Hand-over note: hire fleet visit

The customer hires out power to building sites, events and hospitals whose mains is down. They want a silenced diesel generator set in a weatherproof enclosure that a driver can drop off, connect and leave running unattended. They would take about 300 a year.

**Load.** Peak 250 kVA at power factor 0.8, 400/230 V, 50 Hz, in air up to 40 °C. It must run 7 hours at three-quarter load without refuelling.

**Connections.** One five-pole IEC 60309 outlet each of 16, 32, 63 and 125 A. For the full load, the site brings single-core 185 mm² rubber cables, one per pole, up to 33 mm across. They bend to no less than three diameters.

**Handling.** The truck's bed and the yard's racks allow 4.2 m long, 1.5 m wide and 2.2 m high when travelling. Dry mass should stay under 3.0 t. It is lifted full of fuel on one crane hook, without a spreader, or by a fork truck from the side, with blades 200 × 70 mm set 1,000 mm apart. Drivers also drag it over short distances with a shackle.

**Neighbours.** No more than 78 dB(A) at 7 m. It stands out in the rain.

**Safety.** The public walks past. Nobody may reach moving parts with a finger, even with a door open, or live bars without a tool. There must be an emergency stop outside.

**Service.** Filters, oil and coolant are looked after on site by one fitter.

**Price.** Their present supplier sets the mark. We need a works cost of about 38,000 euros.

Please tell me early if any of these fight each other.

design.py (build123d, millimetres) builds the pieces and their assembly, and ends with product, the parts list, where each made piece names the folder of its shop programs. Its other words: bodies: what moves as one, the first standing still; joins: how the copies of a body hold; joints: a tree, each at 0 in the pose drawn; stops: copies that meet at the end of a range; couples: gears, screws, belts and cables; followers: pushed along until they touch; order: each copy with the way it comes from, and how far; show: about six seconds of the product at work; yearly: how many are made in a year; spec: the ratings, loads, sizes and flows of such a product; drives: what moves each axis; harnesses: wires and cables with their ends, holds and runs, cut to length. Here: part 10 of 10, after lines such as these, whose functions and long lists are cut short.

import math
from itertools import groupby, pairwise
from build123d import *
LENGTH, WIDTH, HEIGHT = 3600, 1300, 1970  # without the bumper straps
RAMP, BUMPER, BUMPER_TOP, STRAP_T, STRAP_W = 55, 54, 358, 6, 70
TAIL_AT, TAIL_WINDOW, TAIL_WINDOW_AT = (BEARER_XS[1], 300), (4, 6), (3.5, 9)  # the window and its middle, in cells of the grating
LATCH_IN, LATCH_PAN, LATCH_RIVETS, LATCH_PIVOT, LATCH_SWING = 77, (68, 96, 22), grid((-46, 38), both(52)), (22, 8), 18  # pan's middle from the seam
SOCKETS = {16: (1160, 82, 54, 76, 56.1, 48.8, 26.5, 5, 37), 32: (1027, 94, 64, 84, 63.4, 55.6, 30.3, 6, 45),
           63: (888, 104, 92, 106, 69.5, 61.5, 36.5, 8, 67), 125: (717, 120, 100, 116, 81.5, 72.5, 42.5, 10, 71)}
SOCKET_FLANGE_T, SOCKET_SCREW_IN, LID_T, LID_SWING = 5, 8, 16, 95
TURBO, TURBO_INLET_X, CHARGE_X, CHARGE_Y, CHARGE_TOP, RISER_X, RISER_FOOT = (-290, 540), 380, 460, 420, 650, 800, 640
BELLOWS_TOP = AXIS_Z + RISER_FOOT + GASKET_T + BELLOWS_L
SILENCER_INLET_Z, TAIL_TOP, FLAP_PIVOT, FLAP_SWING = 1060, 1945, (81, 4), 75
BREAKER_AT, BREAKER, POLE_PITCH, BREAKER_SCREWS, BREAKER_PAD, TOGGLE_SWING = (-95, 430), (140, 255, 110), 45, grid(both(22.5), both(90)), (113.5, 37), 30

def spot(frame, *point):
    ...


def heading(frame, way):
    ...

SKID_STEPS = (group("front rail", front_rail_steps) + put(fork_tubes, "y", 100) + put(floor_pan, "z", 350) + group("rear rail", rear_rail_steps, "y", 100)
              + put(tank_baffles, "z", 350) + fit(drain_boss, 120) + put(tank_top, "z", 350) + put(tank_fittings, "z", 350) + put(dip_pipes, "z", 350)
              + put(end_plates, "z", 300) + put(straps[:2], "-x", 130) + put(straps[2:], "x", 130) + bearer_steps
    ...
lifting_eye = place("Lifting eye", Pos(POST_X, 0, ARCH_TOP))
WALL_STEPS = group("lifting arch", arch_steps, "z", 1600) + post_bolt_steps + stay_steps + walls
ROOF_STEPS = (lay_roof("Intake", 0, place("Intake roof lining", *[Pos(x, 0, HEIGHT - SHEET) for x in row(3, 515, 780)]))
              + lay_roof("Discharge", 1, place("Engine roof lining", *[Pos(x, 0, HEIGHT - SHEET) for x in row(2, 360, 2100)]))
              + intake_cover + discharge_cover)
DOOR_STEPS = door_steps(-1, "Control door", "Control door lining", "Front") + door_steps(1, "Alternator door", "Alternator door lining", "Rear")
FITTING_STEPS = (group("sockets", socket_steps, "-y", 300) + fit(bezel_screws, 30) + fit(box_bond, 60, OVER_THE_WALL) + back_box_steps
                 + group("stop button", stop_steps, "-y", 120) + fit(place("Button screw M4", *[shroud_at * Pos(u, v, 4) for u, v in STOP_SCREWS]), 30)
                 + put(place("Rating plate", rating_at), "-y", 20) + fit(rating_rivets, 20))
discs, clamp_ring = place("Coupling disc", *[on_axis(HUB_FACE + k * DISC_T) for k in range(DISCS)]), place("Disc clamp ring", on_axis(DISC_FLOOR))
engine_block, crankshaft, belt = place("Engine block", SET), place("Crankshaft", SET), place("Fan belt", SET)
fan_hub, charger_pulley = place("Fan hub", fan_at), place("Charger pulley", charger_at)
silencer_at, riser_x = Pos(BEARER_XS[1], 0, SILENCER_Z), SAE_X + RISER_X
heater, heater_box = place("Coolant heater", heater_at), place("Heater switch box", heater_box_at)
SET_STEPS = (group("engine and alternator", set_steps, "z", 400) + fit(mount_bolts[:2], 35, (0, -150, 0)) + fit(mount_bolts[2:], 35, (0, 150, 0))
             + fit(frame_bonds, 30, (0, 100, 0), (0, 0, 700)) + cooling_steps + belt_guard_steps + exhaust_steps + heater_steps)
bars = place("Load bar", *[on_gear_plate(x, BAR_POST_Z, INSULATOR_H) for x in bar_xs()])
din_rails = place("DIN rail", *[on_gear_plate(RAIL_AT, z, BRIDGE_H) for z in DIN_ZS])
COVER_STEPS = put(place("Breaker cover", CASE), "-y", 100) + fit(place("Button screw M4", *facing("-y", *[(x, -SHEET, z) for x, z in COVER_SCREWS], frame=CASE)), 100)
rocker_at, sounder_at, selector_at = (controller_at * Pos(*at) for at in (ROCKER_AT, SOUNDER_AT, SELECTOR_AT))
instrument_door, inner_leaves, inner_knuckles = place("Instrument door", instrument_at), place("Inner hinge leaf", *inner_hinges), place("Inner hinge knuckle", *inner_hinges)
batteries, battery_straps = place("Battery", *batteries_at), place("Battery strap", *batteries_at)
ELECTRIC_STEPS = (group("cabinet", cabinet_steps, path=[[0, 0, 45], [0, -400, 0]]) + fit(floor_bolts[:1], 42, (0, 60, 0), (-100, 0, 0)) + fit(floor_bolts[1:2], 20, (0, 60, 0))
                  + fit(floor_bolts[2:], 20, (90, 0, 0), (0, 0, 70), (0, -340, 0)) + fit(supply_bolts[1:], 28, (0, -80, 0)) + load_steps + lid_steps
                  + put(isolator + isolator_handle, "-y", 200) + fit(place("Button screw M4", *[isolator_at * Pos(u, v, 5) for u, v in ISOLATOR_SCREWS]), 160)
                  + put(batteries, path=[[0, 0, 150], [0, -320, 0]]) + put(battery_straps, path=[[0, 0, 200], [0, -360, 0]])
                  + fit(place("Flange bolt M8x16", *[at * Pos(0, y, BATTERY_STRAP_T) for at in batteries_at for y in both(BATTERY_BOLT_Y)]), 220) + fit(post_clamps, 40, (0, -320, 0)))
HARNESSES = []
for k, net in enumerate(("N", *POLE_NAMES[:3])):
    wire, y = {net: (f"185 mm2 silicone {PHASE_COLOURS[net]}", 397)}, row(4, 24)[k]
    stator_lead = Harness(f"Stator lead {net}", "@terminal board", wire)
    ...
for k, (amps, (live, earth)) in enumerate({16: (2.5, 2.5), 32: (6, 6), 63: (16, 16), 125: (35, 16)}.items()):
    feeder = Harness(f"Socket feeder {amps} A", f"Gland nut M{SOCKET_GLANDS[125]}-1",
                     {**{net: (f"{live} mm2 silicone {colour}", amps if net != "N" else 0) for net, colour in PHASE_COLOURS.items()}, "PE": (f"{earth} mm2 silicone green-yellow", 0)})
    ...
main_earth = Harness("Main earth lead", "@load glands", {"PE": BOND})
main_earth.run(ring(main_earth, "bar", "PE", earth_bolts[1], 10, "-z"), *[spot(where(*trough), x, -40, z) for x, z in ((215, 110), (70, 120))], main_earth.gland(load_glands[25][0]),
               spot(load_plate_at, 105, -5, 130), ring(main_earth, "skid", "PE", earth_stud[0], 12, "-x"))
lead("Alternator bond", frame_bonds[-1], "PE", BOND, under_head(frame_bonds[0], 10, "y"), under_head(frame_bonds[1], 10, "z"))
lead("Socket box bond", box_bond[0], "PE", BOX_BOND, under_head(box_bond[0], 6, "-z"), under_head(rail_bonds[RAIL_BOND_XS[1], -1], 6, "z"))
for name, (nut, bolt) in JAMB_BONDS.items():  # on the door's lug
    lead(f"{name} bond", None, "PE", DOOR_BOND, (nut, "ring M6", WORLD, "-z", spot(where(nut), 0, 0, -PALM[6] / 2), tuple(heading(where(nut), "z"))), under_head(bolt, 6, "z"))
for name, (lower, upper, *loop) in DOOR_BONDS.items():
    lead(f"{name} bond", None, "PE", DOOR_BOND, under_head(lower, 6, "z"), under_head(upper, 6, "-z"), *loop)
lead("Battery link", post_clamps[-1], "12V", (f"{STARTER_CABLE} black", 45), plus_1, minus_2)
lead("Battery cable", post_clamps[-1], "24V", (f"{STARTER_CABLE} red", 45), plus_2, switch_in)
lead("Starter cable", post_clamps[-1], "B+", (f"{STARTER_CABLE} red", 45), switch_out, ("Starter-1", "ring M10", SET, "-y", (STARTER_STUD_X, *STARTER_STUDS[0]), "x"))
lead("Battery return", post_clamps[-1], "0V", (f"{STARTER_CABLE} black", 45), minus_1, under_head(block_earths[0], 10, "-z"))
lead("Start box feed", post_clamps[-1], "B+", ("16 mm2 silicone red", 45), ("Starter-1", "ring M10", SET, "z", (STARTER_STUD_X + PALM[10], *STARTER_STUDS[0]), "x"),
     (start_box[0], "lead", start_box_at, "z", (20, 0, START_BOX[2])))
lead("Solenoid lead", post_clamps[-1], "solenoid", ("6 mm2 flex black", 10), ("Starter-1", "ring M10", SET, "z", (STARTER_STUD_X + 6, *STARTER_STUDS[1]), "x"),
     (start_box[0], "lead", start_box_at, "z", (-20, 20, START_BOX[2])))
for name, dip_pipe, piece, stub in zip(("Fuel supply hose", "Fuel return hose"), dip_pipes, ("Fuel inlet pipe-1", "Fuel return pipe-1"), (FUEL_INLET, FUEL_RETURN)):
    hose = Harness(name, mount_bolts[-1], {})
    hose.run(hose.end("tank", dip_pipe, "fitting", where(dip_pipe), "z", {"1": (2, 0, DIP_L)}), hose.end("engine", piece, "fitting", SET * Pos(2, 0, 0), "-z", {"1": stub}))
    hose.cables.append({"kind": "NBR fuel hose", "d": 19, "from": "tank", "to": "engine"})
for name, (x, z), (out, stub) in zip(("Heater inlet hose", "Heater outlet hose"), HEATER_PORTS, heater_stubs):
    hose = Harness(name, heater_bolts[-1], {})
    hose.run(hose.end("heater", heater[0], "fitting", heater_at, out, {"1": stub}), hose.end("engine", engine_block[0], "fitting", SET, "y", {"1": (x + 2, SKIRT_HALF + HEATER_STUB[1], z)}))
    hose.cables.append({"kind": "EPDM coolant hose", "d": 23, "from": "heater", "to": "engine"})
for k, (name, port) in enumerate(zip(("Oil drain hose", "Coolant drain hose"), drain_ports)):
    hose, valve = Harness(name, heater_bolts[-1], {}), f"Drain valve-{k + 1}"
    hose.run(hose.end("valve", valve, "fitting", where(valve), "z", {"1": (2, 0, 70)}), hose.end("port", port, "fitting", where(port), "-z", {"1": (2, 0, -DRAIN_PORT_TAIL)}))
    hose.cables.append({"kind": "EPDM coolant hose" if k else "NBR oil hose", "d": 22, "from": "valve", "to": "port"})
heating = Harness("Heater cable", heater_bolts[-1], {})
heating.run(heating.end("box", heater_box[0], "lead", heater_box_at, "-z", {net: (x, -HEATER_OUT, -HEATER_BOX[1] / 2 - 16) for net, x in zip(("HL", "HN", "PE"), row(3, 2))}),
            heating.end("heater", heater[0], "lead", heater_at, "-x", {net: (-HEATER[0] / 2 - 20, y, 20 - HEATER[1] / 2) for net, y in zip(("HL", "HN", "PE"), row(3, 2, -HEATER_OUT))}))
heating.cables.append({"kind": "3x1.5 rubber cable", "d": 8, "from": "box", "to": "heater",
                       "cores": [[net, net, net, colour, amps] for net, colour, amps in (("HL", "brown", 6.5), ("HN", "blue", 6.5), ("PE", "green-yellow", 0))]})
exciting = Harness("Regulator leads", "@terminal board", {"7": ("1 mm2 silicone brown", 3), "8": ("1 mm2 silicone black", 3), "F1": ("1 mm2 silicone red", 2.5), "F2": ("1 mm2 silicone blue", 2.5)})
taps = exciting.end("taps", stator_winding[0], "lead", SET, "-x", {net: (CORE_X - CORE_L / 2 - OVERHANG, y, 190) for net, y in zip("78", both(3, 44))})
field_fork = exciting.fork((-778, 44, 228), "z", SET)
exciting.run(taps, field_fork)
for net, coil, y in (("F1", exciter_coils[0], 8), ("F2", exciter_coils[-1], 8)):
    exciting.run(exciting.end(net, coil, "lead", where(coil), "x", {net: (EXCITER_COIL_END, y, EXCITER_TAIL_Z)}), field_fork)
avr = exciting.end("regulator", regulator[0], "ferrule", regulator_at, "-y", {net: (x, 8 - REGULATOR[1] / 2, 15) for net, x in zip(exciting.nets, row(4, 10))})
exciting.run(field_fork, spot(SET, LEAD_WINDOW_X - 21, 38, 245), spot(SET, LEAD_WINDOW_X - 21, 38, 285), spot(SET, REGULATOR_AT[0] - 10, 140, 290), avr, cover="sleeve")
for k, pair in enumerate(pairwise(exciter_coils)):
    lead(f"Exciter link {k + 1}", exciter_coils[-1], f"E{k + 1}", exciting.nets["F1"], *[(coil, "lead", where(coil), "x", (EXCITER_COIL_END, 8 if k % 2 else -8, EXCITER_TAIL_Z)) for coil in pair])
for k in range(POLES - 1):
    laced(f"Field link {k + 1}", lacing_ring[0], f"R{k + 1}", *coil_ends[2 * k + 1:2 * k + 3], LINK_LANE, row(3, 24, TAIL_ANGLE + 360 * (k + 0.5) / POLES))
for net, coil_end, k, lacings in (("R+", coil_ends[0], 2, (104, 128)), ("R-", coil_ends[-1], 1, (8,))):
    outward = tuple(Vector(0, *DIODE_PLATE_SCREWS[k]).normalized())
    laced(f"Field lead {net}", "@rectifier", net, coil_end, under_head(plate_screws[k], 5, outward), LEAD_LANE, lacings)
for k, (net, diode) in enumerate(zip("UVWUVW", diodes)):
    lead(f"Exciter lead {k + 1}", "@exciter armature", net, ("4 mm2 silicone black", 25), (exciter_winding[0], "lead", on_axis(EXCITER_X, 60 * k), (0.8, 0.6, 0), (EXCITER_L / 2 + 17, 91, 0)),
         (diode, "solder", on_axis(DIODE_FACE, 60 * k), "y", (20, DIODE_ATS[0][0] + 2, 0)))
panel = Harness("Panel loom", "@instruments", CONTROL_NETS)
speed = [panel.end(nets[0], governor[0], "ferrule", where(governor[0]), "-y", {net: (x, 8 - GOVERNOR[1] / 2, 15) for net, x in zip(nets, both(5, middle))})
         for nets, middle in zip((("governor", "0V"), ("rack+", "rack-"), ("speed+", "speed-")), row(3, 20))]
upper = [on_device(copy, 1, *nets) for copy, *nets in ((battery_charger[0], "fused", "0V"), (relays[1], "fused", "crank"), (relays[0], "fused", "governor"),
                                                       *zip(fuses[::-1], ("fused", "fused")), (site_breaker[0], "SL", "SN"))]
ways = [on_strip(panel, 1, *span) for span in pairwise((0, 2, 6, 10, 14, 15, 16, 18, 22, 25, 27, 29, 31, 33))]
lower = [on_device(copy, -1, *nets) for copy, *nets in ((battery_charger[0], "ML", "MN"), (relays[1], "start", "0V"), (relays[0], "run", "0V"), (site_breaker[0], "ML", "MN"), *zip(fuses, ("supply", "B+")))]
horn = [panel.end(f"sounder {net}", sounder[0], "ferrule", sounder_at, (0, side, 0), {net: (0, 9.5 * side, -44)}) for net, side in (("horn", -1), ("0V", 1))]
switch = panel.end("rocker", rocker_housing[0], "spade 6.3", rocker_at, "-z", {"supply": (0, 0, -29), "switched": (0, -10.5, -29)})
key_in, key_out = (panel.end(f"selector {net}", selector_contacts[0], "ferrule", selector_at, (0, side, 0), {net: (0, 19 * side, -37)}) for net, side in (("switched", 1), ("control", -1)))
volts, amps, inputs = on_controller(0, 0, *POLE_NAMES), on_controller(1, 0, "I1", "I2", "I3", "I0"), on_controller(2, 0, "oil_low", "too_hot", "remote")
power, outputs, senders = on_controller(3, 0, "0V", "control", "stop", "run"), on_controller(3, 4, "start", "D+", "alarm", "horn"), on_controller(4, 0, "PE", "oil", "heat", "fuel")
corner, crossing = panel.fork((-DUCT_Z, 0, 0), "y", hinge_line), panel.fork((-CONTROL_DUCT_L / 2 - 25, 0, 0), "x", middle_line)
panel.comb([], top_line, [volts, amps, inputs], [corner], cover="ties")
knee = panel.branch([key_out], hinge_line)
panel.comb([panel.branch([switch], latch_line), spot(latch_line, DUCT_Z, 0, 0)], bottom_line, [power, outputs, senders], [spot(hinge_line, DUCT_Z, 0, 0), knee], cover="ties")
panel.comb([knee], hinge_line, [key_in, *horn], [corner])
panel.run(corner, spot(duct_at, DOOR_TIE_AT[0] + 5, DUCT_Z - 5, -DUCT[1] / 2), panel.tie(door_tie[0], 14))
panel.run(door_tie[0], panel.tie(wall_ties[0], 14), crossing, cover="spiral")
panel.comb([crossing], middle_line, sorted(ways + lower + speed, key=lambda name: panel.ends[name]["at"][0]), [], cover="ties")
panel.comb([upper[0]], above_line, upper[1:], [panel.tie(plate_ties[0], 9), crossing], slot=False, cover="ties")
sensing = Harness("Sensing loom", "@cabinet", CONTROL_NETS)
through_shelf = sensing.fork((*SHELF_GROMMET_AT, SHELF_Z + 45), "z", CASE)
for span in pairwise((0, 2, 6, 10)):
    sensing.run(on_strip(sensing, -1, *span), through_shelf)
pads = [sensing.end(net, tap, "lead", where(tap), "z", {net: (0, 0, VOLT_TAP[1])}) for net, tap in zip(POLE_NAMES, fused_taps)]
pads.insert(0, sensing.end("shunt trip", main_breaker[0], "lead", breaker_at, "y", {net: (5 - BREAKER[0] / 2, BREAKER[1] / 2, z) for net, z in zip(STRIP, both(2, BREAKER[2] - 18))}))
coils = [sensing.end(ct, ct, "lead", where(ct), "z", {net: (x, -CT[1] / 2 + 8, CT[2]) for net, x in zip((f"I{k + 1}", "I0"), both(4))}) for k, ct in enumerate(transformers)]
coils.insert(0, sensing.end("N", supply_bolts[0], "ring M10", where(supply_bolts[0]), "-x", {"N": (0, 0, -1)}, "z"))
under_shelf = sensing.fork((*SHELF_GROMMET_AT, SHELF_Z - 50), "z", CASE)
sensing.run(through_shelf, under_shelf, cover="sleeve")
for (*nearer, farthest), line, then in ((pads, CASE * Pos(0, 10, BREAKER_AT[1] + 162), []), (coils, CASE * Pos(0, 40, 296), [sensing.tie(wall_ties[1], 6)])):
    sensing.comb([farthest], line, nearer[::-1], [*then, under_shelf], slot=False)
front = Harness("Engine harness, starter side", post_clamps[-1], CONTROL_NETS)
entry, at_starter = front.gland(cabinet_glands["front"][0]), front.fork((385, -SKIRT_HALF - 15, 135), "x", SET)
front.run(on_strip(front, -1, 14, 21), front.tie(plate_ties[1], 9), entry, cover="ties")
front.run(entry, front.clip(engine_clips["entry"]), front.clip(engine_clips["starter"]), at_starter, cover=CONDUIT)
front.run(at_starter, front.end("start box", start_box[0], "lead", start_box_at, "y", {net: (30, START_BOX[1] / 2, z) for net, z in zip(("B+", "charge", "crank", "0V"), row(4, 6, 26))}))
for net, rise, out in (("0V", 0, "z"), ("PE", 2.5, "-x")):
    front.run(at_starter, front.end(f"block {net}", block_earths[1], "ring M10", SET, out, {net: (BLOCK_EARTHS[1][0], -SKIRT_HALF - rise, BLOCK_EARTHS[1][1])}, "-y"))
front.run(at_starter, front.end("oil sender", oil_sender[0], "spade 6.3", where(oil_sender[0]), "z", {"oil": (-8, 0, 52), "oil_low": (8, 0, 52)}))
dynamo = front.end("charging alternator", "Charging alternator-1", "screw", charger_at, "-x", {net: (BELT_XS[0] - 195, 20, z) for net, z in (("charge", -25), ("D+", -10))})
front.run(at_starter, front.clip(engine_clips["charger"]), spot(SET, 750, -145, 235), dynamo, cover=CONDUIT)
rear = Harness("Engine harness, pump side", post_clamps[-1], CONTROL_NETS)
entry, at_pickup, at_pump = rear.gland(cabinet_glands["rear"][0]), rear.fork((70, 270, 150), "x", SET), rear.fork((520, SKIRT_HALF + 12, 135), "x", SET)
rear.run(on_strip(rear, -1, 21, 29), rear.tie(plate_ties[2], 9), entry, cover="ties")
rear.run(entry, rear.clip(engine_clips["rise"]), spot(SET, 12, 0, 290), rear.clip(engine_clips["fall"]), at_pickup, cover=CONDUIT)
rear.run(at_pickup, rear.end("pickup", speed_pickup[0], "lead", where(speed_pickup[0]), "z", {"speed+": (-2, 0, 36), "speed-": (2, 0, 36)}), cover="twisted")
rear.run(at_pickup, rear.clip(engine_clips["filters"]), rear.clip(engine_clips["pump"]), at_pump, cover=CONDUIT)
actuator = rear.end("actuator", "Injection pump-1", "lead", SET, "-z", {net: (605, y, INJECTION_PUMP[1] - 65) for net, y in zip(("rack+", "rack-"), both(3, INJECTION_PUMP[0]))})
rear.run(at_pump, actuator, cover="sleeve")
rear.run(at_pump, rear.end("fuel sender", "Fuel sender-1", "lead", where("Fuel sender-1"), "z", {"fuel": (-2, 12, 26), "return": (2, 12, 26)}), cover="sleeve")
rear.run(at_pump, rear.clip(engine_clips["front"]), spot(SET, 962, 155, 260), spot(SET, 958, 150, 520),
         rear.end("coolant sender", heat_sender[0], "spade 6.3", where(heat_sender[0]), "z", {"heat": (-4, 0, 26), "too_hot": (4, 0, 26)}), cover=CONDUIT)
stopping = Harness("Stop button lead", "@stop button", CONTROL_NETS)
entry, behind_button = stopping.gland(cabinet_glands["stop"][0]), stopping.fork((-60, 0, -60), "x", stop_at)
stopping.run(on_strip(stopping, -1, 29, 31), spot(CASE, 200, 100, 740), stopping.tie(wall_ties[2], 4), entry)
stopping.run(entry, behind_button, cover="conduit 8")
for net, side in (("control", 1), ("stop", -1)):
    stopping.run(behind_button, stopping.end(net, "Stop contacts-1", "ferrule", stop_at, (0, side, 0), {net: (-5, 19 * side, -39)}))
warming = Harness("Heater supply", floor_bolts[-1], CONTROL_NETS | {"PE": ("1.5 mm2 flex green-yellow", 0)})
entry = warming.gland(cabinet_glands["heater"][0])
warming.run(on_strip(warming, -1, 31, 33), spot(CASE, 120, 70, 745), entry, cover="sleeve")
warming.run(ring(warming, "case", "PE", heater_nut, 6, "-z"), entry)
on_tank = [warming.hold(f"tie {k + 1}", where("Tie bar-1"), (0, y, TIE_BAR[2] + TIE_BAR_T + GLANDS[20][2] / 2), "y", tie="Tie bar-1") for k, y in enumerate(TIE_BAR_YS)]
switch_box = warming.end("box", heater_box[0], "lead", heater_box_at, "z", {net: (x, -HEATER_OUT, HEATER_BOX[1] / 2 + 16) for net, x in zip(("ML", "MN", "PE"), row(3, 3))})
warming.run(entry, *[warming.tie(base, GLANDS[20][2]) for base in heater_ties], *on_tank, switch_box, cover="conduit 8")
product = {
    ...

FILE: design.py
    # Supplies
    #   400 V, 397 A, from the stator: stator leads, terminal links, main cables 185 mm2, supply bars, main breaker, load bars; from these the tap bars, socket breakers and socket feeders, 16 to 125 A
    #   400 V sensing, from the supply bars: a fused tap 2 A on each bar, sensing loom, controller; the current transformers give it 5 A through the same loom
    #   230 V, 3 A, from the stator's taps: regulator leads, voltage regulator, exciter field 2.5 A; the exciter's armature feeds the main field with 43 A through six diodes
    #   24 V, from two batteries: battery isolator, starter cable to the starter, and from its stud the start box: 30 A for the solenoid, 15 A for the engine harness to the fuses 12 A (relays) and 6 A (rocker, selector, controller)
    #   28 V, 45 A, from the charging alternator through the start box's 60 A fuse to the starter's stud; at rest 3 A from the battery charger
    #   230 V, 7 A, from the site while the set rests: its own gland, terminals SL, SN and PE, site breaker C10; from this the battery charger, and heater supply, heater switch box, heater cable, coolant heater
    #   Earth: neutral link 125 mm2, main earth bar, 95 mm2 to the skid's stud; from the skid 95 mm2 to the alternator, 16 mm2 to the socket box, 6 mm2 to corner panels and doors
    # Loads and inputs
    #   starter solenoid: the start box's relay, whose coil relay 2 feeds; oil sender and D+: controller; all in the engine harness, starter side
    #   fuel rack actuator and speed pickup: speed governor, fed by relay 1; coolant and fuel senders: controller; all in the engine harness, pump side
    #   stop button: breaks the feed of the controller's outputs, so that both relays drop and the rack closes; stop button lead
    #   shunt trip of the main breaker: the controller's alarm output; sensing loom
    #   sounder: controller; panel loom
    #   cooling fan and charging alternator: belt from the crankshaft; the alternator's fan sits on the rotor shaft
    "harnesses": HARNESSES,
    "couples": [{"follows": "cooling fan", "drive": "crankshaft", "between": fan_hub + crankshaft, "belt": belt[0]},
                {"follows": "charging alternator", "drive": "crankshaft", "between": charger_pulley + crankshaft, "belt": belt[0]}],
    "drives": [{"joint": "crankshaft", "by": engine_block + crankshaft, "rated": 1530, "peak": 1680, "speed": 9000, "brake": False}],
    "order": SKID_STEPS + SET_STEPS + ELECTRIC_STEPS + WALL_STEPS + FITTING_STEPS + COVER_STEPS + ROOF_STEPS + DOOR_STEPS,
    "show": [{"move": {"control door latch": LATCH_SWING, "front engine door latch": LATCH_SWING}, "seconds": 0.4},
             {"move": {"control door": 130, "front engine door": 150}, "seconds": 1.4},
             {"move": {"power rocker": 16}, "seconds": 0.2},
             {"move": {"crankshaft": 360, "rain flap": FLAP_SWING}, "seconds": 1},
             {"move": {"crankshaft": 1080, "main breaker": TOGGLE_SWING, "lid 63 A": LID_SWING, "lid 125 A": LID_SWING}, "seconds": 1, "steady": True},
             {"move": {"crankshaft": 2520}, "seconds": 2, "steady": True}],
    "spec": {"size": [LENGTH + 2 * BUMPER, WIDTH, HEIGHT],
             "grams": 2750000,
             "volts": 400, "amps": 397, "hz": 50, "watts": 220000, "ka": 4, "watts_lost": 17000, "cooling": "forced air", "ip": "IP23",
             "loads": [{"on": lifting_eye[0], "newtons": 33000, "way": [0, 0, 1]}, {"joint": "crankshaft", "newton_metres": 1530}],  # the set with a full tank; the engine's torque
             "hot": {"Exhaust manifold-1": 550, heater[0]: 60},
             "flows": [{"of": "exhaust gas", "bar": 0.07, "in": [riser_x, TURBO[0], BELLOWS_TOP], "out": [*TAIL_AT, TAIL_TOP - 20], "open": {"rain flap": FLAP_SWING}}],
             "mates": [[*engine_block, "SAE housing 1"], ["Adaptor-1", "SAE adaptor 1"], [*crankshaft, "SAE flywheel 14"], [discs[-1], "SAE disc 14"],
                       *[[f"Socket {amps} A-1", f"CEE {amps} 5 socket"] for amps in SOCKETS],
                       [din_rails[0], "DIN rail"], ["Socket breaker 16 A-1", "DIN foot"], [bars[0], "bar end 30"],
                       [*instrument_door, "22 mm hole", spot(selector_at, 0, 0, 0), heading(selector_at, "z")], ["Earth stud-1", "stud M12"], [batteries[0], "battery post +"]]},
}
